**Kick-off: removable drum throne seat**

Drummers who gig want a thick, round seat that lifts off its stand for transport and goes back on in seconds, without tools. Dealers tell us that seats in this class twist or rock on the post. We want one that does neither. Plan for 20,000 a year.

**Must fit**
- Our stands end in a plain steel post, 22.1 to 22.2 mm in diameter over its top 60 mm, with a 0.5 mm, 45 degree chamfer at the end.
- The part that joins the seat to the post should also serve two sister seats. Those are held by four M6 bolts on a 90 mm square, dropped in and turned from above.

**Targets**
- Cushion at least 300 mm across, with at least 90 mm of padding.
- Passes a 400 mm bag opening, and no more than 210 mm high overall.
- No more than 2.6 kg.
- Carries a 136 kg (300 lb) player, who may sit up to 70 mm off centre. Nothing may yield at 1.5 times that load.
- Resists 10 N m of twist on the post after an ordinary hand tightening of 2 N m.
- Comes free within three turns of the hand control, with nothing loose to lose.
- Survives 1,000 fittings and removals.
- Used indoors and on stage, with sweat, damp hands and knocks in a bag full of metal stands.

**Cost**
Factory cost of 16 euros or less, packed. Tooling is acceptable if the volume pays for it.

**Shop and suppliers**
We have woodworking, sewing and upholstery, light machining, welding and assembly. Regular suppliers cover pressed and bent steel, tube, forgings, castings in iron and light metals, plastic and foam moulding, turned parts, springs, plating, powder coating, die cutting and standard fasteners.

---

**What the player does to the post**

A 136 kg player weighs 1,335 N. Sitting 70 mm off centre, he puts 1,335 × 0.07 = 93 N m into the joint with the post. That moment, more than his weight, governs the metalwork. The other hard number is 10 N m of twist from 2 N m at the fingers.

An M6 thread turns 2 N m into about 2 / (0.2 × 0.006) = 1,670 N. The simplest joint is a tube with a hand screw through its side. It presses the post at two places, so with a cautious friction of 0.12 it holds 2 × 1,670 × 0.12 × 0.0111 = 4.4 N m. That fails. A loose jaw on two bolts doubles the squeeze, because the second bolt pulls as hard as the one being tightened. Between plain half bores that gives 8.9 N m, still short.

So I make both sides into Vs. The fixed half has two lands centred 45 degrees either side of the closing direction, and the post touches them at about 37 degrees. The jaw has a V that touches at 52 degrees. The normal forces add up to 2 × (1/cos 37 + 1/cos 52) = 5.8 bolt forces, and the grip becomes 5.8 × 1,670 × 0.12 × 0.0111 = 12.9 N m. Two Vs also leave the post no way to shift sideways.

Two hand nuts would mean two things to turn each night. One bolt gets a wing nut. The other gets a long hexagon nut, set once with a spanner so that the jaw closes nearly parallel. A spring round each bolt pushes the jaw open and keeps the threads loaded. Each is 0.8 mm stainless wire, 17 mm free and 11 mm fitted, at about 1.3 N/mm, so it pushes with 6 × 1.3 = 7.8 N.

The clamp should not carry the player. The post stands in a 90 degree cone at the foot of the socket, which matches its chamfer. The overlap is a ring between radii of about 10.6 and 11 mm, or 27 mm², so the pressure is 1,335 / 27 = 49 MPa. The cone is offset 0.12 mm, in line with the post once it is pushed onto the lands. The socket is 43 mm deep. Against the lands, the 93 N m then becomes a pair of forces of about 2.3 kN some 40 mm apart; at 25 mm they would be 3.7 kN. Toward the jaw they act about 32 mm apart and reach 2.9 kN, still less than the 3.3 kN of the two bolts, so the jaw should hold. Against the lands, the post's foot may still rock through its play of 0.2 mm, or 0.3 mm with a 22.1 mm post. The ring must therefore hold the foot firmly too; how the one wing nut can do that has to be worked out, and it may add a part.

**From the post to the cushion**

The joint needs a socket, two ears, pockets to keep the bolt heads from turning, and a spread foot. In welded steel that is a tube, a plate, ears and ribs in a jig, then machining. At 20,000 a year a die pays for itself, and the cost aim decides for one casting. Grey iron would be stiffer, but the bracket has about 110 cm³ of metal: 0.3 kg in aluminium and 0.8 kg in iron. The iron one would take the seat to about 2.8 kg, over the limit. So it is die-cast aluminium A380, and the jaw is too.

The bracket has four arms. The sister seats need holes on a 90 mm square, but I don't hold this cushion there. A bracket that ended at that square would reach little more than 45 mm to each side, so a player 70 mm off centre would sit outside it and lever on the far screws. I carry the arms further out and put this seat's four M5 screws at the arm tips, on a 110 mm radius. That is a 156 mm square with a half side of 78 mm. The 90 mm pattern becomes four bosses halfway along the arms, with hexagon pockets that hold M6 nuts while the bolts are turned from above.

Each arm has a 3.5 mm border, a 6.5 mm field and a rib that rises from 10 mm near the tip to 17 mm at the hub. Below the jaw the socket is a full ring, 34.5 mm outside, which closes the open half and has a funnel to lead the post in. Six round holes, cored 23 mm deep from the board side, hollow the hub. The cast socket narrows with its draft, so it leaves from 0.25 mm a side at the mouth to about 1 mm at the foot; the ring, the lands and the cone are then milled. The bore is 22.4 mm, so a 22.2 mm post slides in with 0.2 mm of play.

The jaw stands 5.5 to 6 mm off the ears on a post, so it never bottoms before it grips. An M6 × 35 bolt leaves 12.4 mm of thread beyond its washer, which suits the hexagon nut. The wing nut could be wound right off such a bolt, and lost with its washer. So its bolt is M6 × 50, with a thin nut near the end as a stop. The 27.4 mm beyond the washer take 20.2 mm of wing nut, 3.1 mm of travel and 3.2 mm of stop, with 0.9 mm over. Thread lock holds the stop, and a 10 mm socket takes it off when a worn wing nut has to be replaced. The bolts and the hexagon nut are steel and the wing nut is die-cast zinc. Thread wear falls on parts that a player can replace, not on a thread in the bracket.

**A cushion that stays taut**

The board is 18 mm plywood, 343 mm across. T-nuts pressed in from the foam side take the screws, so any pull bears on their flanges and not on threads in wood. Their barrels are 12 mm long. In a 12 mm board they would end level with its face, and could meet the bracket once the flanges are pulled into the wood; 18 mm leaves 6 mm over them. The M5 × 20 screws engage by 9.5 mm and stop short of the foam. A router cuts the board and rounds its rim to 8 mm, so that it doesn't cut the cover.

Layers of cut foam would need gluing and trimming on every seat. I mould the core in polyurethane at 50 kg/m³, 6 mm higher and 0.8 mm wider than the space inside the cover, so the cover is always stretched.

The top is stretch cloth, which lets air out when the player sits down. The side is PVC leathercloth, which stands knocks and damp hands. The side is cut as a plain strip and sewn into a sleeve, which is cheap and needs no forming tool. It joins the top in a turned seam with a red topstitch, wraps the board's rim and is held by 70 staples at π × 311 / 70 = 14 mm pitch. A coated cloth disc under the hem hides the wood.

**Putting it together**

1. Press the T-nuts into the board, then glue on the foam and the bottom cover.
2. Sew the cover, pull it over the pad, squeeze the cushion in a press and staple the hem, first at four opposite points.
3. Push the clamp bolts through the bracket, the long one on the wing nut's side, then add springs, jaw, washers and nuts. Last, turn the stop nut on with thread lock until 0.9 mm of the bolt shows.
4. Screw the bracket on crosswise, with thread lock.
5. Set the hexagon nut on a gauge post, and stick on the label.

**Check against the brief**

- Post: met. The socket takes 43 mm of the 60 mm plain length.
- Sister seats: met, by the pockets on the 90 mm square.
- Cushion and padding: met, at 345 mm and 107 mm.
- Bag and height: met. It is 347 mm across over the stitching and closing seam, and 188 mm high with a wing pointing up.
- Mass: about 2.3 kg estimated (board 1.1, foam 0.5, bracket 0.3, covers and hardware 0.4). To be confirmed on the scales.
- Load, centred: to be tested. I estimate that the worst corners of the hub see under 90 MPa at 1,335 N, so under 135 at 1.5 times, against a yield point of 160.
- Load, 70 mm off centre: **missed** at 1.5 times. I estimate that most of the hub's corners are about at the yield point with 1,335 N there. The edges that bear on the post and the sharp corner between rib and ear are pressed past it and bed in, so there is no margin. Further out the ribs yield locally too. A bracket that breaks drops the player, so the arms and hub must grow, and those edges be eased, until nothing yields at 1.5 times; that costs bulk and some of the 2.6 − 2.3 = 0.3 kg in hand. The model below still lacks this and the hold on the post's foot, and the dies for bracket, jaw and wing nut must not be ordered before both are in. First samples need an edge-load test.
- Twist and rocking: 12.9 N m of twist by the sum above; rocking not met while the post's foot has play; both to be tested on posts.
- Release: met for the three turns, by the lengths above. Two turns open the jaw by 2 mm at the wing nut and 1 mm at the post. The stop halts the wing nut after 3.1 turns, still on its full thread, so it and its washer can't be lost. Whether the thread lock holds when a player winds the nut hard against the stop is to be tested. "Nothing loose to lose" is still open for the hexagon nut: only its spring keeps it from shaking off in the bag. It needs a stop or a locking thread that still lets it be set, and the model has neither yet.
- 1,000 fittings, sweat and knocks in the bag: to be tested.
- Cost: not costed. The single bracket casting, the flat-cut cover and the bought fasteners serve it. Quotes for parts and dies, plus labour and packing, must be added up against the 16 euros before any die is ordered.

Other trade-offs remain. At three turns back the wing-side spring is down to about 4 N. The end of the wing nut's bolt stands 2 mm beyond the wings. At a hard 3.5 N m on the wing nut I estimate 150 MPa in the jaw's back, which is little margin to the yield point of 160, and the player's push toward the jaw isn't in it. That one I don't accept: the back must be made thicker, and worked out under both loads, before the jaw's die is ordered. The hub's junctions are about 10 mm thick, so the first castings should be X-rayed for pores. The band is a tight fit and has to be worked on by hand.

design.py (build123d, millimetres) builds the pieces and their assembly, and ends with product, the parts list, where each made piece names the folder of its shop programs. Its other words: bodies: what moves as one, the first standing still; joins: how the copies of a body hold; joints: a tree, each at 0 in the pose drawn; holds_by: the pair that keeps a setting, or hand, or load; stops: copies that meet at the end of a range; followers: pushed along until they touch; springs: their two ends; order: each copy with the way it comes from, and how far; show: about six seconds of the product at work; set: formed after fitting; comes_out: pulls right out; seat: steadied by a rider; in_place: wound, tied or threaded where it sits; carries: the load of its use; yearly: how many are made in a year; spec: the ratings, loads, sizes and flows of such a product; turn: leaves its place by turning; tolerances: datums, sizes and fits that matter, by piece.

FILE: design.py
"""Round drum throne seat, lying on its cushion: padded board, cast four-arm bracket, two-bolt post clamp."""
from math import cos, degrees, radians, sin, tan

from build123d import *


# Cushion
SEAT_D, SEAT_H = 345, 127
CLOTH, LINING = 1, 0.5  # cover and bottom cover
BAND_R = SEAT_D / 2 - CLOTH
BOARD_D, BOARD_T, RIM_R = 2 * BAND_R, 18, 8  # board
BOARD_Z = SEAT_H - LINING - BOARD_T
SEAM_Z, SEAM_TURN, HEM_D, GATHER_W, GATHER_L = 20, 90, 302, 2.4, 12
CROWN_D, PANEL_LAP, BAND_LAP, END_LAP = 260, 11, 8, 6  # flat of the sitting face and seam allowances
STITCH_Z, STITCHES, THREAD_D = 25, 200, 0.8  # topstitch through the band and both allowances; only its upper thread is drawn
LINING_D, SQUEEZE, SPREAD = 324, 6, 0.4  # the foam is drawn free: so much higher and fuller than the cover leaves it
STAPLES, STAPLE_RING, STAPLE_CROWN, STAPLE_W = 70, 311, 10.6, 1.2
STAPLE_LEG, STAPLE_T = 10, 0.5
LABEL_L, LABEL_W, LABEL_R, LABEL_T, LABEL_Y = 50, 26, 1, 0.2, 126
TNUT_D, TNUT_L, TNUT_FLANGE, TNUT_T, TNUT_GRIP = 6.5, 12, 17, 1.2, 0.08  # M5 T-nut

# Bracket: the clamp bolts lie along its X
BRACKET_TURN, DRAFT, ROOT_R = -45, 1, 0.6
SCREW_R, SPARE_R = 110, 63.5
ARM_TIP_R, ARM_ANGLE, ARM_T = 11, 3.6, 3.5
FIELD_TIP_R, FIELD_ANGLE, FIELD_T, FOOT_D, FOOT_BLEND = 6.5, 2.8, 6.5, 60, 8
RIB_W, RIB_END, RIB_LOW, RIB_HIGH, RIB_SWEEP, SPINE_X, SPINE_W = 7.2, 94, 10, 17, 12, 22.5, 3.4  # the ribs carry a player who sits off centre
TIP_BOSS_D, TIP_BOSS_H, SPARE_BOSS_D, SPARE_BOSS_H = 15, 7.5, 17.5, 15
POCKET_AF, POCKET_TURN, POCKET_DRAFT = 10.2, 15, 2
SCREW_SEAT, SPARE_SEAT, SCREW_HOLE, BOLT_HOLE = 4, 7.5, 5.8, 6.6
HUB_R, HUB_H, HUB_FOOT, HUB_DRAFT = 20.5, 51.5, 2, 0.7
RING_D, RING_H, FUNNEL_D, FUNNEL_ANGLE, RING_BLEND = 34.5, 18, 27, 60, 4.5  # full ring under the jaw and its lead-in
EAR_X, EAR_T, EAR_SPAN, EAR_BLEND = 3, 10, 56.5, 6
POST_D, BORE_D = 22.2, 22.4  # takes a 7/8 inch throne post
MOUTH_R, LAND_ANGLE, LAND_W = 12.2, 45, 3  # two lands in the socket make a V for the post
POST_X, POST_Z, CONE_D = 0.12, 8.5, 22  # the post's end stands in a 90 degree cone, in line with the V
FLOOR_T, BORE_STOCK, LEAD_IN = 3, 0.25, 0.9
CORE_D, CORE_DEPTH, CORES = 6, 23, [(15.5, 5.5), (7.4, 14.6), (6.8, 22.8)]  # cored holes in each side of the hub
HOLLOW_X, HOLLOW_Y, HOLLOW_Z, HOLLOW_W, HOLLOW_H = 9.2, 21.5, 29, 7, 7  # hollows in the ears, clear of the loaded edge of the socket
BOLT_Y, BOLT_Z, HEAD_X, SPOT_D, SPOT_X = 21, 40.5, 8, 14.5, 12.5

# Jaw and clamp hardware
JAW_X, JAW_T, JAW_H, JAW_R, JAW_BORE_R = -3, 10, 30, 19, 12
JAW_BACK, JAW_CORNER, JAW_BLEND, JAW_DRAFT = JAW_X - JAW_T, 4.5, 4, 4
PAD_W, PAD_H, PAD_RAMP = 18.5, 11.5, 30
VEE_ANGLE, VEE_R = 52, 10.5  # the pad touches the post along two lines, so far to either side
JAW_WEB, JAW_HOLE, SPRING_SEAT_D, RECESS_W, RECESS_H, RECESS_Z = 5.5, 7.2, 11, 9, 7, -12.5
SPRING_D, SPRING_WIRE, SPRING_COILS, SPRING_FREE = 10, 0.8, 3.5, 17
SPRING_X, SEAT_X = JAW_BACK + JAW_WEB, EAR_X + 0.5
SPRING_L = SEAT_X - SPRING_X
BOLT_D, BOLT_L, BOLT_PITCH, WASHER_D, WASHER_T = 6, 35, 1, 12, 1.6
BOLT_AF, BOLT_HEAD, WASHER_HOLE = 10, 4, 6.4
SCREW_D, SCREW_PITCH, SCREW_L = 5, 0.8, 20
PAN_D, PAN_H, CROSS_L, CROSS_W = 9.5, 3.7, 4.9, 1.1
NUT_X = JAW_BACK - WASHER_T
NUT_AF, NUT_L = 12, 20.5
NUT_SINK = 6.6
WING_BOLT_L, STOP_T, STOP_TURNS = 50, 3.2, 3.1  # the wing nut's longer bolt, and the thin nut near its end that stops the wing nut
STOP_X = NUT_X - NUT_L + 0.28 - STOP_TURNS * BOLT_PITCH  # the wing nut's end is slightly domed
HEX_CORNER, HEX_CHAMFER = 0.6, 0.11  # as shares of the width across flats
WING_SPAN, WING_H, WING_ROOT, WING_TIP, WING_WAIST, WING_BEAD = 40, 25.5, 5.5, 10.5, 2.4, 7.5
WING_HUB_D, COLLAR_D, COLLAR_H, WING_TURN = 11.5, 13.5, 3.5, 15

UP, DOWN = (Align.CENTER, Align.CENTER, Align.MIN), (Align.CENTER, Align.CENTER, Align.MAX)
BOLTS = [(-BOLT_Y, BOLT_Z), (BOLT_Y, BOLT_Z)]
SCREWS = [(SCREW_R * cos(radians(a)), SCREW_R * sin(radians(a))) for a in range(BRACKET_TURN, 315, 90)]


def pad_section(inset):
    """Half section of the padded top, from the sitting face to the end of its seam allowance inside the band's fold."""
    r, top = BAND_R - CLOTH - inset, SEAM_Z + PANEL_LAP
    with BuildSketch(Plane.XZ) as section:
        with Locations((CROWN_D / 2, SEAM_Z)):
            Ellipse(r - CROWN_D / 2, SEAM_Z - inset)
        Rectangle(SEAT_D, SEAM_Z, align=Align.MIN, mode=Mode.INTERSECT)
        Polygon((0, inset), (CROWN_D / 2, inset), (CROWN_D / 2, SEAM_Z), (r, SEAM_Z), (r, top), (0, top), align=None)
    return section.sketch


def make_board():
    with BuildPart() as board:
        Cylinder(BOARD_D / 2, BOARD_T, align=UP)
        fillet(board.edges().sort_by(Axis.Z)[-1], RIM_R)
        with Locations(*SCREWS):
            Hole(TNUT_D / 2)
    return board.part


def make_foam():
    low, high, r = SEAM_Z + PANEL_LAP, BOARD_Z + SQUEEZE, BAND_R + SPREAD
    with BuildPart() as foam:
        revolve(pad_section(CLOTH))
        with BuildSketch(Plane.XZ):
            Polygon((0, low), (BAND_R - 2 * CLOTH, low), (r, low + 3 * CLOTH), (r, high), (0, high), align=None)
        revolve()
    return foam.part


def make_top_panel():
    with BuildPart() as panel:
        revolve(pad_section(0))
        revolve(pad_section(CLOTH), mode=Mode.SUBTRACT)
    return panel.part


def band_section(ply):
    """The band up the side and over the board's rim to the hem; ply 1 lies on ply 0."""
    low = SEAM_Z + (BAND_LAP if ply else CLOTH)
    with BuildSketch(Plane.XZ) as section:
        for grow, mode in (((ply + 1) * CLOTH, Mode.ADD), (ply * CLOTH, Mode.SUBTRACT)):
            with BuildSketch(mode=mode) as wrapped:
                Polygon((HEM_D / 2, low), (BAND_R + grow, low), (BAND_R + grow, SEAT_H + grow), (HEM_D / 2, SEAT_H + grow), align=None)
                fillet(wrapped.vertices().group_by(Axis.Y)[-1].sort_by(Axis.X)[-1], RIM_R + grow)
    return section.sketch


def staple_places(turn):
    """Evenly round the hem; the first bridges the closing seam, where the band is double."""
    return [Pos(0, 0, SEAT_H + CLOTH * (1 if i else 2)) * place for i, place in enumerate(PolarLocations(STAPLE_RING / 2, STAPLES, turn))]


def make_side_band():
    """A strip sewn into a sleeve, with its closing seam on +X; the hem is gathered over the board once the cover is on."""
    welt, pitch = degrees(END_LAP / BAND_R), 360 / STAPLES
    with BuildPart() as band:
        revolve(band_section(0))
        # the edge at the top panel is turned in, and hides the joining seam
        with BuildSketch(Plane.XZ):
            with Locations((BAND_R, SEAM_Z + CLOTH)):
                Circle(CLOTH)
                Rectangle(CLOTH, BAND_LAP - CLOTH, align=(Align.MAX, Align.MIN))
        revolve()
        # the closing seam's allowances are pressed open and double the band on both sides of it
        for way in (1, -1):
            revolve(band_section(1).rotate(Axis.Z, way * 0.05 * welt), revolution_arc=way * welt)
        # a gather between each two staples takes up the hem's spare girth
        with BuildPart(mode=Mode.PRIVATE) as gather:
            Cone(GATHER_W / 2, 0.2, GATHER_L, rotation=(0, 90, 0), align=UP)
            split(bisect_by=Plane.XY.offset(-0.1))
        with Locations((0, 0, SEAT_H + CLOTH - 0.1)):
            with PolarLocations(HEM_D / 2 + 0.2, STAPLES - 2, 1.5 * pitch, 360 - 2 * pitch):
                add(gather.part)
        with Locations(*staple_places(0)):
            add(make_staple(), mode=Mode.SUBTRACT)
    return band.part


def make_topstitch():
    r = SEAT_D / 2 + THREAD_D / 2
    with BuildPart() as thread:
        Torus(r, THREAD_D / 2)
        with PolarLocations(r + THREAD_D / 2, STITCHES):
            Box(1.5 * THREAD_D, 1.5 * THREAD_D, 2 * THREAD_D, mode=Mode.SUBTRACT)
    return thread.part


def make_bottom_cover():
    with BuildPart() as cover:
        Cylinder(LINING_D / 2, LINING, align=UP)
        with Locations(*SCREWS):
            Hole(TNUT_D / 2)
    return cover.part


def make_label():
    with BuildPart() as label:
        with BuildSketch():
            RectangleRounded(LABEL_L, LABEL_W, LABEL_R)
        extrude(amount=LABEL_T)
    return label.part


def make_staple():
    with BuildPart() as staple:
        with BuildSketch(Plane.YZ) as side:
            with Locations((0, (STAPLE_T - STAPLE_LEG) / 2)):
                Rectangle(STAPLE_CROWN, STAPLE_LEG + STAPLE_T)
            fillet(side.vertices().group_by(Axis.Y)[-1], STAPLE_T)
            Rectangle(STAPLE_CROWN - 2 * STAPLE_T, STAPLE_LEG, align=(Align.CENTER, Align.MAX), mode=Mode.SUBTRACT)
        extrude(amount=STAPLE_W / 2, both=True)
    return staple.part


def make_t_nut():
    # its four prongs bite into the board and keep it from turning; they are not drawn
    with BuildPart() as nut:
        with Locations((0, 0, -TNUT_T)):
            Cylinder(TNUT_FLANGE / 2, TNUT_T, align=UP)
        Cylinder((TNUT_D + TNUT_GRIP) / 2, TNUT_L, align=UP)
        Hole(SCREW_D / 2)
    return nut.part


def arm_outline(tip_r, angle):
    """Four arms that taper by angle a side to a round tip about each screw."""
    x, y = SCREW_R + tip_r * sin(radians(angle)), tip_r * cos(radians(angle))
    root = y + x * tan(radians(angle))
    with BuildSketch() as arm:
        with BuildLine():
            Polyline((x, y), (0, root), (0, -root), (x, -y))
            ThreePointArc((x, -y), (SCREW_R + tip_r, 0), (x, y))
        make_face()
    with BuildSketch() as cross:
        with PolarLocations(0, 4):
            add(arm.sketch)
    return cross.sketch


def drafted(outline, height, draft, edge):
    """An outline raised with draft, its top edge rounded."""
    with BuildPart() as block:
        extrude(outline, height, taper=draft)
        fillet(block.faces().sort_by(Axis.Z)[-1].edges(), edge)
    return block.part


def plate(tip_r, angle, foot_d, blend, height):
    """The four arms, blended into a round foot."""
    with BuildSketch() as plan:
        add(arm_outline(tip_r, angle))
        Circle(foot_d / 2)
        fillet(plan.vertices().filter_by(lambda v: Vector(v).length < foot_d), blend)
    return drafted(plan.sketch, height, 5, 0.8)


def boss(d, height):
    with BuildSketch() as plan:
        Circle(d / 2)
    return drafted(plan.sketch, height, 2 * DRAFT, 0.6)


def funnel(d, depth, angle):
    """A cone of that included angle, which narrows downward from diameter d at z = 0."""
    with BuildPart() as cone:
        Cone(d / 2 - depth * tan(radians(angle / 2)), d / 2, depth, align=DOWN)
    return cone.part


def make_hub():
    """The fixed half of the clamp with its two ears, blended into the full ring at its foot."""
    grow = HUB_H * tan(radians(HUB_DRAFT))
    with BuildSketch() as plan:
        Circle(HUB_R + grow)
        with Locations((EAR_X + EAR_T / 2, 0)):
            Rectangle(EAR_T + 2 * grow, EAR_SPAN + 2 * grow)
        split(bisect_by=Plane.YZ.offset(EAR_X - grow))
        fillet(plan.vertices().group_by(Axis.X)[0], 2.4)
        fillet(plan.vertices().filter_by(lambda v: v.X > EAR_T and abs(v.Y) < HUB_R), EAR_BLEND)
        fillet(plan.vertices().filter_by(lambda v: v.X > EAR_T and abs(v.Y) > HUB_R), 3)
    with BuildPart() as hub:
        add(boss(RING_D, RING_H))
        with Locations((0, 0, RING_H)):
            add(funnel(FUNNEL_D, RING_H / 2, FUNNEL_ANGLE), mode=Mode.SUBTRACT)
        add(drafted(plan.sketch, HUB_H, HUB_DRAFT, 1.5))
        fillet([e for e in hub.edges(Select.NEW) if e.center().Z > 0.6 * RING_H or abs(e.center().Y) > FUNNEL_D / 2], RING_BLEND)
    return hub.part


def make_rib(spine):
    """An arm's rib; with spine it narrows and sweeps on up the back of the hub."""
    start, top, slope = RING_D / 2 - 2.5, HUB_H - 0.4, tan(radians(DRAFT))
    with BuildPart() as rib:
        with BuildSketch(Plane.XZ) as side:
            root = [(SPINE_X, top), (start, top)] if spine else [(start, RIB_HIGH)]
            Polygon((start, 0), (RIB_END + 1, 0), (RIB_END, RIB_LOW), (SPINE_X + 1, RIB_HIGH), *root, align=None)
            fillet(side.vertices().sort_by_distance((SPINE_X, RIB_HIGH, 0))[0], RIB_SWEEP)
        extrude(amount=RIB_W, both=True)
        with BuildSketch(Plane.YZ):
            with BuildLine():
                knee, neck = RIB_HIGH + 2.5, RIB_HIGH + 0.75 * RIB_SWEEP
                FilletPolyline((RIB_W / 2, 0), (RIB_W / 2 - knee * slope, knee), (SPINE_W / 2 + (HUB_H - neck) * slope, neck), (SPINE_W / 2, HUB_H), radius=15)
                mirror(about=Plane.YZ)
                for half, z in ((RIB_W / 2, 0), (SPINE_W / 2, HUB_H)):
                    Line((-half, z), (half, z))
            make_face()
        extrude(amount=SCREW_R, mode=Mode.INTERSECT)
        fillet(rib.edges().filter_by(lambda e: e.center().Z > 1 and e.center().X > start + 1 and abs(e.center().Y) > 1), 0.8)
    return rib.part


def make_spare_boss():
    """The boss halfway along an arm, blended into the rib that it interrupts."""
    with BuildPart() as spare:
        add(make_rib(spine=False))
        with Locations((SPARE_R, 0)):
            add(boss(SPARE_BOSS_D, SPARE_BOSS_H))
        fillet([e for e in spare.edges(Select.NEW) if e.center().Z > 1], 1.5)
    return spare.part


def make_head_cores():
    """Spot face, hexagon pocket and hole for each bolt, formed from behind the ears."""
    with BuildPart() as cores:
        with BuildSketch(Plane.YZ.offset(SPOT_X)):
            with Locations(*BOLTS):
                Circle(SPOT_D / 2)
        extrude(amount=HUB_R, taper=-POCKET_DRAFT)
        with BuildSketch(Plane.YZ.offset(HEAD_X)):
            with Locations(*BOLTS):
                RegularPolygon(POCKET_AF / 2, 6, major_radius=False, rotation=30)
        extrude(amount=SPOT_X - HEAD_X, taper=-POCKET_DRAFT)
        with BuildSketch(Plane.YZ.offset(SEAT_X)):
            with Locations(*BOLTS):
                Circle(BOLT_HOLE / 2)
        extrude(amount=HEAD_X - SEAT_X, taper=-POCKET_DRAFT)
    return cores.part


def make_seat_cores():
    """Formed from the jaw's side: a spot for each spring, and a hollow in the ear under it."""
    with BuildPart() as cores:
        with BuildSketch(Plane.YZ.offset(HOLLOW_X)):
            with Locations((0, HOLLOW_Z)), GridLocations(2 * HOLLOW_Y, 0, 2, 1):
                RectangleRounded(HOLLOW_W, HOLLOW_H, 3)
        extrude(amount=-HOLLOW_X, taper=-JAW_DRAFT)
        fillet(cores.edges().group_by(Axis.X)[-1], 1.5)
        with BuildSketch(Plane.YZ.offset(SEAT_X)):
            with Locations(*BOLTS):
                Circle(SPRING_SEAT_D / 2)
        extrude(amount=-SEAT_X, taper=-JAW_DRAFT)
    return cores.part


def make_socket_core():
    """The socket as cast: stock to be milled off the ring and the two lands, and flutes beside the lands."""
    cast_r = BORE_D / 2 - BORE_STOCK
    with BuildPart() as core:
        with BuildSketch(Plane.XY.offset(HUB_H)) as plan:
            Circle(MOUTH_R)
            split(bisect_by=Plane.YZ)
            with PolarLocations(MOUTH_R, 2, -LAND_ANGLE, 2 * LAND_ANGLE, endpoint=True):
                Rectangle(MOUTH_R / 2, LAND_W, mode=Mode.SUBTRACT)
            Circle(cast_r)
            fillet(plan.vertices().filter_by(lambda v: Vector(v).length > MOUTH_R - 0.01 and abs(v.Y) > 1), 0.9)
        extrude(amount=POST_Z - HUB_H, taper=DRAFT)
        with BuildSketch(Plane.XY.offset(POST_Z)):
            Circle(CONE_D / 2 - 1)
        extrude(amount=FLOOR_T - POST_Z, taper=JAW_DRAFT)
        fillet(core.edges().sort_by(Axis.Z)[0], 1)
    return core.part


def make_hub_cores():
    """Round holes that hollow the thick hub from the board side; the metal between them ties the arms to the socket."""
    with BuildPart() as cores:
        with BuildSketch():
            with Locations(*CORES):
                Circle(CORE_D / 2)
            mirror(about=Plane.XZ)
        extrude(amount=CORE_DEPTH, taper=POCKET_DRAFT)
        fillet(cores.edges().group_by(Axis.Z)[-1], 1.5)
    return cores.part


def make_ribs():
    with BuildPart() as ribs:
        add(make_rib(spine=True))
        with PolarLocations(0, 3, start_angle=90, angular_range=270):
            add(make_rib(spine=False))
    return ribs.part


def make_bracket_casting():
    with BuildPart() as casting:
        add(plate(ARM_TIP_R, ARM_ANGLE, FOOT_D - 2, FOOT_BLEND, ARM_T))
        for feature, z in ((plate(FIELD_TIP_R, FIELD_ANGLE, FOOT_D, 3, FIELD_T), ARM_T), (make_ribs(), FIELD_T)):
            add(feature)
            level = casting.faces().filter_by(Plane.XY).filter_by_position(Axis.Z, z - 0.01, z + 0.01)
            fillet([edge for edge in level.edges() if feature.distance_to(edge @ 0.5) < 0.01], ROOT_R)
        # the ring and the fixed half of the clamp, each on a chamfered foot
        with Locations((0, 0, FIELD_T)):
            Cone(RING_D / 2 + 0.4, RING_D / 2 - 1.6, HUB_FOOT, align=UP)
            Cone(HUB_R + 1 + HUB_FOOT, HUB_R, HUB_FOOT + 1, arc_size=140, rotation=(0, 0, -70), align=None)
        add(make_hub())
        with PolarLocations(0, 4):
            add(make_spare_boss())
        with PolarLocations(SCREW_R, 4):
            add(boss(TIP_BOSS_D, TIP_BOSS_H))
        # hexagon pockets: screws at the tips, a spare pattern halfway
        for radius, seat, hole in ((SCREW_R, SCREW_SEAT, SCREW_HOLE), (SPARE_R, SPARE_SEAT, BOLT_HOLE)):
            with BuildSketch(Plane.XY.offset(seat)):
                with PolarLocations(radius, 4, rotate=False):
                    RegularPolygon(POCKET_AF / 2, 6, major_radius=False, rotation=POCKET_TURN)
            extrude(amount=SPARE_BOSS_H, taper=-POCKET_DRAFT, mode=Mode.SUBTRACT)
            with BuildSketch():
                with PolarLocations(radius, 4):
                    Circle(hole / 2)
            extrude(amount=seat, taper=-POCKET_DRAFT, mode=Mode.SUBTRACT)
        for cores in (make_socket_core(), make_seat_cores(), make_head_cores(), make_hub_cores()):
            add(cores, mode=Mode.SUBTRACT)
    return casting.part


def make_bracket():
    with BuildPart() as bracket:
        add(make_bracket_casting())
        with Locations((0, 0, HUB_H)):
            CounterSinkHole(BORE_D / 2, BORE_D / 2 + LEAD_IN, HUB_H - POST_Z, 90)
        with Locations((POST_X, 0, POST_Z)):
            add(funnel(CONE_D, 2, 90), mode=Mode.SUBTRACT)
    return bracket.part


def make_jaw_body():
    """The jaw's outside; origin on the post's axis, level with the bolts."""
    with BuildPart() as jaw:
        with BuildSketch() as plan:
            Circle(JAW_R)
            Rectangle(-2 * JAW_BACK, EAR_SPAN + 2)
            fillet(plan.vertices().filter_by(lambda v: abs(v.Y) < JAW_R), JAW_BLEND)
        extrude(amount=JAW_H, both=True)
        with BuildSketch(Plane.YZ.offset(JAW_X)):
            with Locations((0, HUB_H - BOLT_Z - JAW_H / 2)):
                RectangleRounded(EAR_SPAN, JAW_H, JAW_CORNER)
        extrude(amount=-JAW_R, taper=2 * DRAFT, mode=Mode.INTERSECT)
        fillet(jaw.edges().filter_by(lambda e: e.center().X < JAW_BACK + 0.01 and not (e.geom_type == GeomType.LINE and abs(e.center().Y) < JAW_R)), 0.8)
    return jaw.part

def make_pad():
    """The pad that presses on the post: a shallow V, with a ramp at each end. Its sides are radial, so solid metal backs both lines of contact."""
    inner, outer = POST_D / 2 - 0.5, JAW_BORE_R + 0.5
    ramp, tip = (outer - inner) / tan(radians(PAD_RAMP)), POST_D / 2 / cos(radians(VEE_ANGLE))
    x, y = -tip + PAD_W / 2 * tan(radians(VEE_ANGLE)), PAD_W / 2
    with BuildPart() as pad:
        with BuildSketch(Plane.XZ):
            Polygon((inner, (ramp - PAD_H) / 2), (outer, (-ramp - PAD_H) / 2), (outer, (ramp + PAD_H) / 2), (inner, (PAD_H - ramp) / 2), align=None)
        revolve()
        with BuildSketch() as plan:
            Polygon((-JAW_R, -2 * y), (2 * x, -2 * y), (x, -y), (-tip, 0), (x, y), (2 * x, 2 * y), (-JAW_R, 2 * y), align=None)
            fillet(plan.vertices().sort_by_distance((-tip, 0))[0], VEE_R)
        extrude(amount=PAD_H, both=True, mode=Mode.INTERSECT)
    return pad.part


def make_jaw():
    with BuildPart() as jaw:
        add(make_jaw_body())
        Cylinder(JAW_BORE_R, 2 * JAW_H, mode=Mode.SUBTRACT)
        add(make_pad())
        # spring seats, the recesses under them, bolt holes
        with BuildSketch(Plane.YZ.offset(SPRING_X)):
            with GridLocations(2 * BOLT_Y, 0, 2, 1):
                Circle(SPRING_SEAT_D / 2)
                with Locations((0, RECESS_Z)):
                    RectangleRounded(RECESS_W, RECESS_H, 2)
        extrude(amount=JAW_T, taper=-JAW_DRAFT, mode=Mode.SUBTRACT)
        fillet(jaw.faces().filter_by(Plane.YZ).filter_by_position(Axis.X, SPRING_X - 0.01, SPRING_X + 0.01).edges(), 0.8)
        with BuildSketch(Plane.YZ.offset(JAW_BACK)):
            with GridLocations(2 * BOLT_Y, 0, 2, 1):
                Circle(JAW_HOLE / 2)
        extrude(amount=JAW_WEB, taper=-JAW_DRAFT, mode=Mode.SUBTRACT)
    return jaw.part

def make_wing_nut_casting():
    """Origin on the bearing face; the wings lie along X and are hollowed for the thumb."""
    tip, hub = WING_SPAN / 2, WING_HUB_D / 2
    with BuildPart() as wing:
        with BuildSketch() as section:
            with BuildLine():
                ThreePointArc((hub - 1, WING_BEAD / 2), (0.62 * tip, WING_WAIST / 2), (tip, WING_BEAD / 2))
                mirror(about=Plane.XZ)
                for x in (hub - 1, tip):
                    Line((x, -WING_BEAD / 2), (x, WING_BEAD / 2))
            make_face()
            fillet(section.vertices().group_by(Axis.X)[-1], 1.2)
        extrude(amount=WING_H + 1)
        with BuildSketch(Plane.XZ) as outline:
            Polygon((0, WING_ROOT), (hub, WING_ROOT), (tip + 0.5, WING_TIP), (tip + 0.5, WING_H), (hub + 4, WING_H), (hub, NUT_L - 1), (0, NUT_L - 1), align=None)
            fillet(outline.vertices().filter_by(lambda v: v.X > hub + 1), 2.5)
        extrude(amount=WING_BEAD, both=True, taper=3 * DRAFT, mode=Mode.INTERSECT)
    with BuildPart() as nut:
        with BuildSketch(Plane.XZ) as side:
            Polygon((0, 0), (COLLAR_D / 2, 0), (COLLAR_D / 2, COLLAR_H - 1), (hub, COLLAR_H), (hub, NUT_L - 0.5), (0, NUT_L), align=None)
            fillet(side.vertices().filter_by(lambda v: v.X > 0 and v.Y > 0), 0.8)
        revolve()
        with PolarLocations(0, 2):
            add(wing.part)
        rims = [e for e in nut.edges() if e.geom_type != GeomType.LINE and e.center().Z > COLLAR_H + 0.5]
        fillet([e for e in rims if abs(e.center().X) > hub + 0.3 and abs(e.center().Y) > WING_WAIST / 3], 0.5)
    return nut.part


def tapped_hole():
    """A nut's thread, countersunk at the bearing face."""
    with BuildPart() as hole:
        Cylinder(BOLT_D / 2, NUT_L, align=UP)
        Cone(NUT_SINK / 2, BOLT_D / 2, (NUT_SINK - BOLT_D) / 2, align=UP)
    return hole.part


def make_wing_nut():
    with BuildPart() as nut:
        add(make_wing_nut_casting())
        add(tapped_hole(), mode=Mode.SUBTRACT)
    return nut.part


def hexagon(af, height):
    """A hexagon prism with chamfered corners, as on nuts and bolt heads."""
    with BuildPart() as prism:
        Cylinder(af * HEX_CORNER, height, align=UP)
        chamfer(prism.edges().filter_by(GeomType.CIRCLE), af * HEX_CHAMFER)
        with BuildSketch():
            RegularPolygon(af / 2, 6, major_radius=False)
        extrude(amount=height, mode=Mode.INTERSECT)
    return prism.part


def make_setting_nut():
    with BuildPart() as nut:
        add(hexagon(NUT_AF, NUT_L))
        add(tapped_hole(), mode=Mode.SUBTRACT)
    return nut.part


def make_stop_nut():
    with BuildPart() as nut:
        add(hexagon(BOLT_AF, STOP_T))
        add(tapped_hole(), mode=Mode.SUBTRACT)
    return nut.part


def make_spring():
    with BuildPart() as spring:
        Cylinder(SPRING_D / 2, SPRING_L, align=UP)
        Hole(SPRING_D / 2 - SPRING_WIRE)
    return spring.part


def make_clamp_bolt(length):
    with BuildPart() as bolt:
        add(hexagon(BOLT_AF, BOLT_HEAD))
        Cylinder(BOLT_D / 2, length, align=DOWN)
    return bolt.part


def make_washer():
    with BuildPart() as washer:
        Cylinder(WASHER_D / 2, WASHER_T, align=UP)
        Hole(WASHER_HOLE / 2)
    return washer.part


def make_screw():
    with BuildPart() as screw:
        Cylinder(PAN_D / 2, PAN_H, align=UP)
        fillet(screw.edges().sort_by(Axis.Z)[-1], 2)
        with BuildSketch(Plane.XY.offset(PAN_H)):
            Rectangle(CROSS_L, CROSS_W)
            Rectangle(CROSS_W, CROSS_L)
        extrude(amount=-2.2, mode=Mode.SUBTRACT)
        Cylinder(SCREW_D / 2, SCREW_L, align=DOWN)
    return screw.part


BRACKET = Location((0, 0, SEAT_H), (0, 0, BRACKET_TURN))


def on_bolt(x, side, way=-1):
    """A place on the near (-1) or far (1) bolt, with Z toward the nuts or (way=1) toward the heads."""
    return BRACKET * Location((x, side * BOLT_Y, BOLT_Z), (0, way * 90, 0))


def point(x, side):
    return list(on_bolt(x, side).position)


if __name__ == "__main__":
    t_nut, staple, screw = make_t_nut(), make_staple(), make_screw()
    spring, washer = make_spring(), make_washer()
    assembly = Compound(children=[
        Location((0, 0, BOARD_Z)) * make_board(),  # Board-1
        *[Location((x, y, BOARD_Z)) * t_nut for x, y in SCREWS],  # T-nut
        Location() * make_foam(),  # Foam core-1
        Location() * make_top_panel(),  # Top panel-1
        Rot(0, 0, SEAM_TURN) * make_side_band(),  # Side band-1
        Location((0, 0, STITCH_Z)) * make_topstitch(),  # Topstitch-1
        Location((0, 0, SEAT_H - LINING)) * make_bottom_cover(),  # Bottom cover-1
        *[place * staple for place in staple_places(SEAM_TURN)],  # Staple
        Location((0, LABEL_Y, SEAT_H)) * make_label(),  # Label-1
        BRACKET * make_bracket(),  # Bracket-1
        *[Location((x, y, SEAT_H + SCREW_SEAT)) * screw for x, y in SCREWS],  # Mounting screw, thread lock
        BRACKET * Pos(0, 0, BOLT_Z) * make_jaw(),  # Jaw-1
        on_bolt(HEAD_X, 1, 1) * make_clamp_bolt(BOLT_L),  # Clamp bolt-1
        on_bolt(HEAD_X, -1, 1) * make_clamp_bolt(WING_BOLT_L),  # Wing bolt-1
        *[on_bolt(SEAT_X, side) * spring for side in (-1, 1)],  # Jaw spring
        *[on_bolt(JAW_BACK, side) * washer for side in (-1, 1)],  # Washer
        on_bolt(NUT_X, -1) * Rot(0, 0, 90 - WING_TURN) * make_wing_nut(),  # Wing nut-1
        on_bolt(NUT_X, 1) * make_setting_nut(),  # Setting nut-1
        on_bolt(STOP_X, -1) * make_stop_nut(),  # Stop nut, thread lock-1
    ])

IN = [cos(radians(BRACKET_TURN)), sin(radians(BRACKET_TURN)), 0]  # the way the jaw closes
OUT = [-c for c in IN]
ABOVE, BELOW = [0, 0, 1], [0, 0, -1]
RATED_LOAD, HAND_TORQUE = 1335, 3.5  # a player of 136 kg; full finger force on the wing nut, N m
NUT_OFF, NUT_SHUT = -4680, 1580  # off its thread; jaw against the ear, with no post in the socket
NUT_STOP = -360 * STOP_TURNS  # wing nut against the stop nut
SOCKET_WALL = [-BORE_D / 2, 0, POST_Z + 3]
NUT_THREAD = [{"male": False, "d": BOLT_D, "pitch": BOLT_PITCH, "from": [0, 0, 0], "to": [0, 0, NUT_L]}]


def copies(name, count):
    return [f"{name}-{i + 1}" for i in range(count)]


product = {
    "name": "Drum throne seat",
    "yearly": 20000,
    "pieces": {
        "Board": {"folder": "board", "material": "plywood", "finish": "plywood"},
        "Foam core": {"folder": "foam_core", "material": "foam", "finish": "#e6dfae foam"},  # polyurethane of 50 kg/m3, 500 g
        "Top panel": {"folder": "top_panel", "material": "fabric", "finish": "black fabric"},
        "Side band": {"folder": "side_band", "material": "PVC", "finish": "#38383b leather", "set": True},  # leathercloth on a knit backing
        "Bottom cover": {"folder": "bottom_cover", "material": "fabric", "finish": "#4b4a53 fabric"},
        "Label": {"folder": "label", "material": "card", "finish": "white paper"},
        "Bracket": {"folder": "bracket", "material": "aluminium A380", "finish": "aluminium"},
        "Jaw": {"folder": "jaw", "material": "aluminium A380", "finish": "aluminium"},
        "Wing nut": {"folder": "wing_nut", "material": "zinc", "finish": "chrome", "threads": NUT_THREAD},
        "Setting nut": {"folder": "setting_nut", "material": "cold-heading steel C10C", "finish": "chrome", "threads": NUT_THREAD},
        "Jaw spring": {"folder": "jaw_spring", "material": "stainless steel 304", "finish": "stainless steel"},
        "Clamp bolt": {"bought": f"ISO4017 M{BOLT_D}x{BOLT_L}", "finish": "zinc steel"},  # class 8.8
        "Wing bolt": {"bought": f"ISO4017 M{BOLT_D}x{WING_BOLT_L}", "finish": "zinc steel"},  # class 8.8
        "Stop nut, thread lock": {"bought": f"thin hexagon nut M{BOLT_D} x {STOP_T}", "material": "steel", "finish": "zinc steel", "grams": 1.5,
                                  "threads": [{"male": False, "d": BOLT_D, "pitch": BOLT_PITCH, "from": [0, 0, 0], "to": [0, 0, STOP_T]}]},
        "Washer": {"bought": f"ISO7089 M{BOLT_D}", "finish": "zinc steel"},
        "Mounting screw, thread lock": {"bought": f"ISO7045 M{SCREW_D}x{SCREW_L}", "finish": "zinc steel"},  # tightened to 2 N m
        "T-nut": {"bought": f"four-prong T-nut M{SCREW_D} x {TNUT_L}", "material": "steel", "finish": "zinc steel", "grams": 3,
                  "threads": [{"male": False, "d": SCREW_D, "pitch": SCREW_PITCH, "from": [0, 0, -TNUT_T], "to": [0, 0, TNUT_L]}]},
        "Staple": {"bought": f"flat-wire staple type 140, {STAPLE_CROWN} x {STAPLE_LEG}", "material": "steel", "finish": "blackened steel", "grams": 0.14},
        "Topstitch": {"bought": "bonded polyester sewing thread", "material": "polyester thread", "finish": "#b0222c fabric", "grams": 0.5},
    },
    # both washers are loose, and the springs keep them between jaw and nut; each goes with one neighbour
    "bodies": {"seat": [], "jaw": ["Jaw-1", "Washer-2"], "wing nut": ["Wing nut-1", "Washer-1"], "setting nut": ["Setting nut-1"]},
    # the T-nuts hold by their prongs and by the screws, more than by the fit of their barrels
    "joins": [*[[nut, "Board-1", "press"] for nut in copies("T-nut", 4)],
              ["Foam core-1", "Board-1", "glue"], ["Bottom cover-1", "Board-1", "glue"], ["Label-1", "Bottom cover-1", "glue"],
              ["Top panel-1", "Side band-1", "sew"], ["Topstitch-1", "Side band-1", "sew"],
              ["Stop nut, thread lock-1", "Wing bolt-1", "glue"]],
    "joints": [
        # the springs keep both threads loaded, and pull the loose bolts' heads into their pockets
        # on a post it is the clamping force in the self-locking threads that holds the nuts
        *[{"name": nut, "type": "screw", "on": "seat", "moves": nut, "at": point(NUT_X, side), "axis": IN, "pitch": BOLT_PITCH, "range": [back, NUT_SHUT],
           "comes_out": back == NUT_OFF, "holds_by": pressed}
          for nut, side, back, pressed in (("wing nut", -1, NUT_STOP, ["Wing nut-1", "Washer-1"]), ("setting nut", 1, NUT_OFF, ["Setting nut-1", "Washer-2"]))],
        # the jaw rides on both bolts and swings about either nut; with both nuts off it slides right off
        {"name": "jaw", "type": "turn-slide", "on": "seat", "moves": "jaw", "at": point(NUT_X, 1), "axis": IN, "about": ABOVE, "range": {"slide": [-3.5, 5.5], "turn": [-6.5, 6.5]}},
    ],
    "stops": [*[{"joint": nut, "at": NUT_SHUT, "between": ["Jaw-1", "Bracket-1"]} for nut in ("wing nut", "setting nut")],
              {"joint": "wing nut", "at": NUT_STOP, "between": ["Wing nut-1", "Stop nut, thread lock-1"]}],
    "followers": [{"joint": "jaw.slide", "between": ["Washer-2", "Setting nut-1"], "toward": -1},
                  {"joint": "jaw.turn", "between": ["Jaw-1", "Washer-1"], "toward": -1}],
    "springs": [{"copy": f"Jaw spring-{i}", "from": ["seat", point(SEAT_X, side)], "to": ["jaw", point(SPRING_X, side)]} for i, side in ((1, -1), (2, 1))],
    "order": [
        {"put": ["Board-1"]},
        {"put": copies("T-nut", 4), "from": BELOW, "travel": 20},
        {"put": ["Foam core-1"], "from": BELOW, "travel": 20},
        {"put": ["Bottom cover-1"], "from": ABOVE, "travel": 20},
        {"group": "cover", "steps": [
            {"put": ["Side band-1"]},
            {"put": ["Top panel-1"], "from": BELOW, "travel": 30},
            {"put": ["Topstitch-1"], "in_place": "threaded"}]},
        {"put": ["@cover"], "from": BELOW, "travel": 160},
        {"put": copies("Staple", STAPLES), "from": ABOVE, "travel": 20},
        {"group": "clamp", "steps": [
            {"put": ["Bracket-1"]},
            {"put": ["Clamp bolt-1", "Wing bolt-1"], "from": IN, "travel": 65},
            {"put": copies("Jaw spring", 2), "from": OUT, "travel": 55},
            {"put": ["Jaw-1"], "from": OUT, "travel": 55},
            {"put": copies("Washer", 2), "from": OUT, "travel": 45},
            {"put": ["Setting nut-1"], "from": OUT, "travel": 30},
            {"put": ["Wing nut-1"], "from": OUT, "travel": 45},
            {"put": ["Stop nut, thread lock-1"], "from": OUT, "travel": 20}]},
        {"put": ["@clamp"], "from": ABOVE, "travel": 30},
        {"put": copies("Mounting screw, thread lock", 4), "from": ABOVE, "travel": 30},
        {"put": ["Label-1"], "from": ABOVE, "travel": 10},
    ],
    "show": [{"move": {"wing nut": -720}, "seconds": 1.5}, {"move": {"setting nut": 180}, "seconds": 0.8},
             {"move": {"wing nut": 1080}, "seconds": 2.5}, {"move": {"wing nut": 0, "setting nut": 0}, "seconds": 1.4}],
    "tolerances": {"Bracket": {"general": "ISO 2768-mK", "datums": [[FOOT_D / 2, 0, 0], SOCKET_WALL], "features": [{"at": SOCKET_WALL, "size": "H9"}]}},
    "carries": [{"on": ["Bracket-1"], "newtons": RATED_LOAD}],
    "spec": {"size": [SEAT_D, SEAT_D, SEAT_H + HUB_H],
             "loads": [{"on": "Bracket-1", "newtons": RATED_LOAD, "way": BELOW, "at": [0, 0, SEAT_H + POST_Z]}, {"joint": "wing nut", "newton_metres": HAND_TORQUE}]},
}
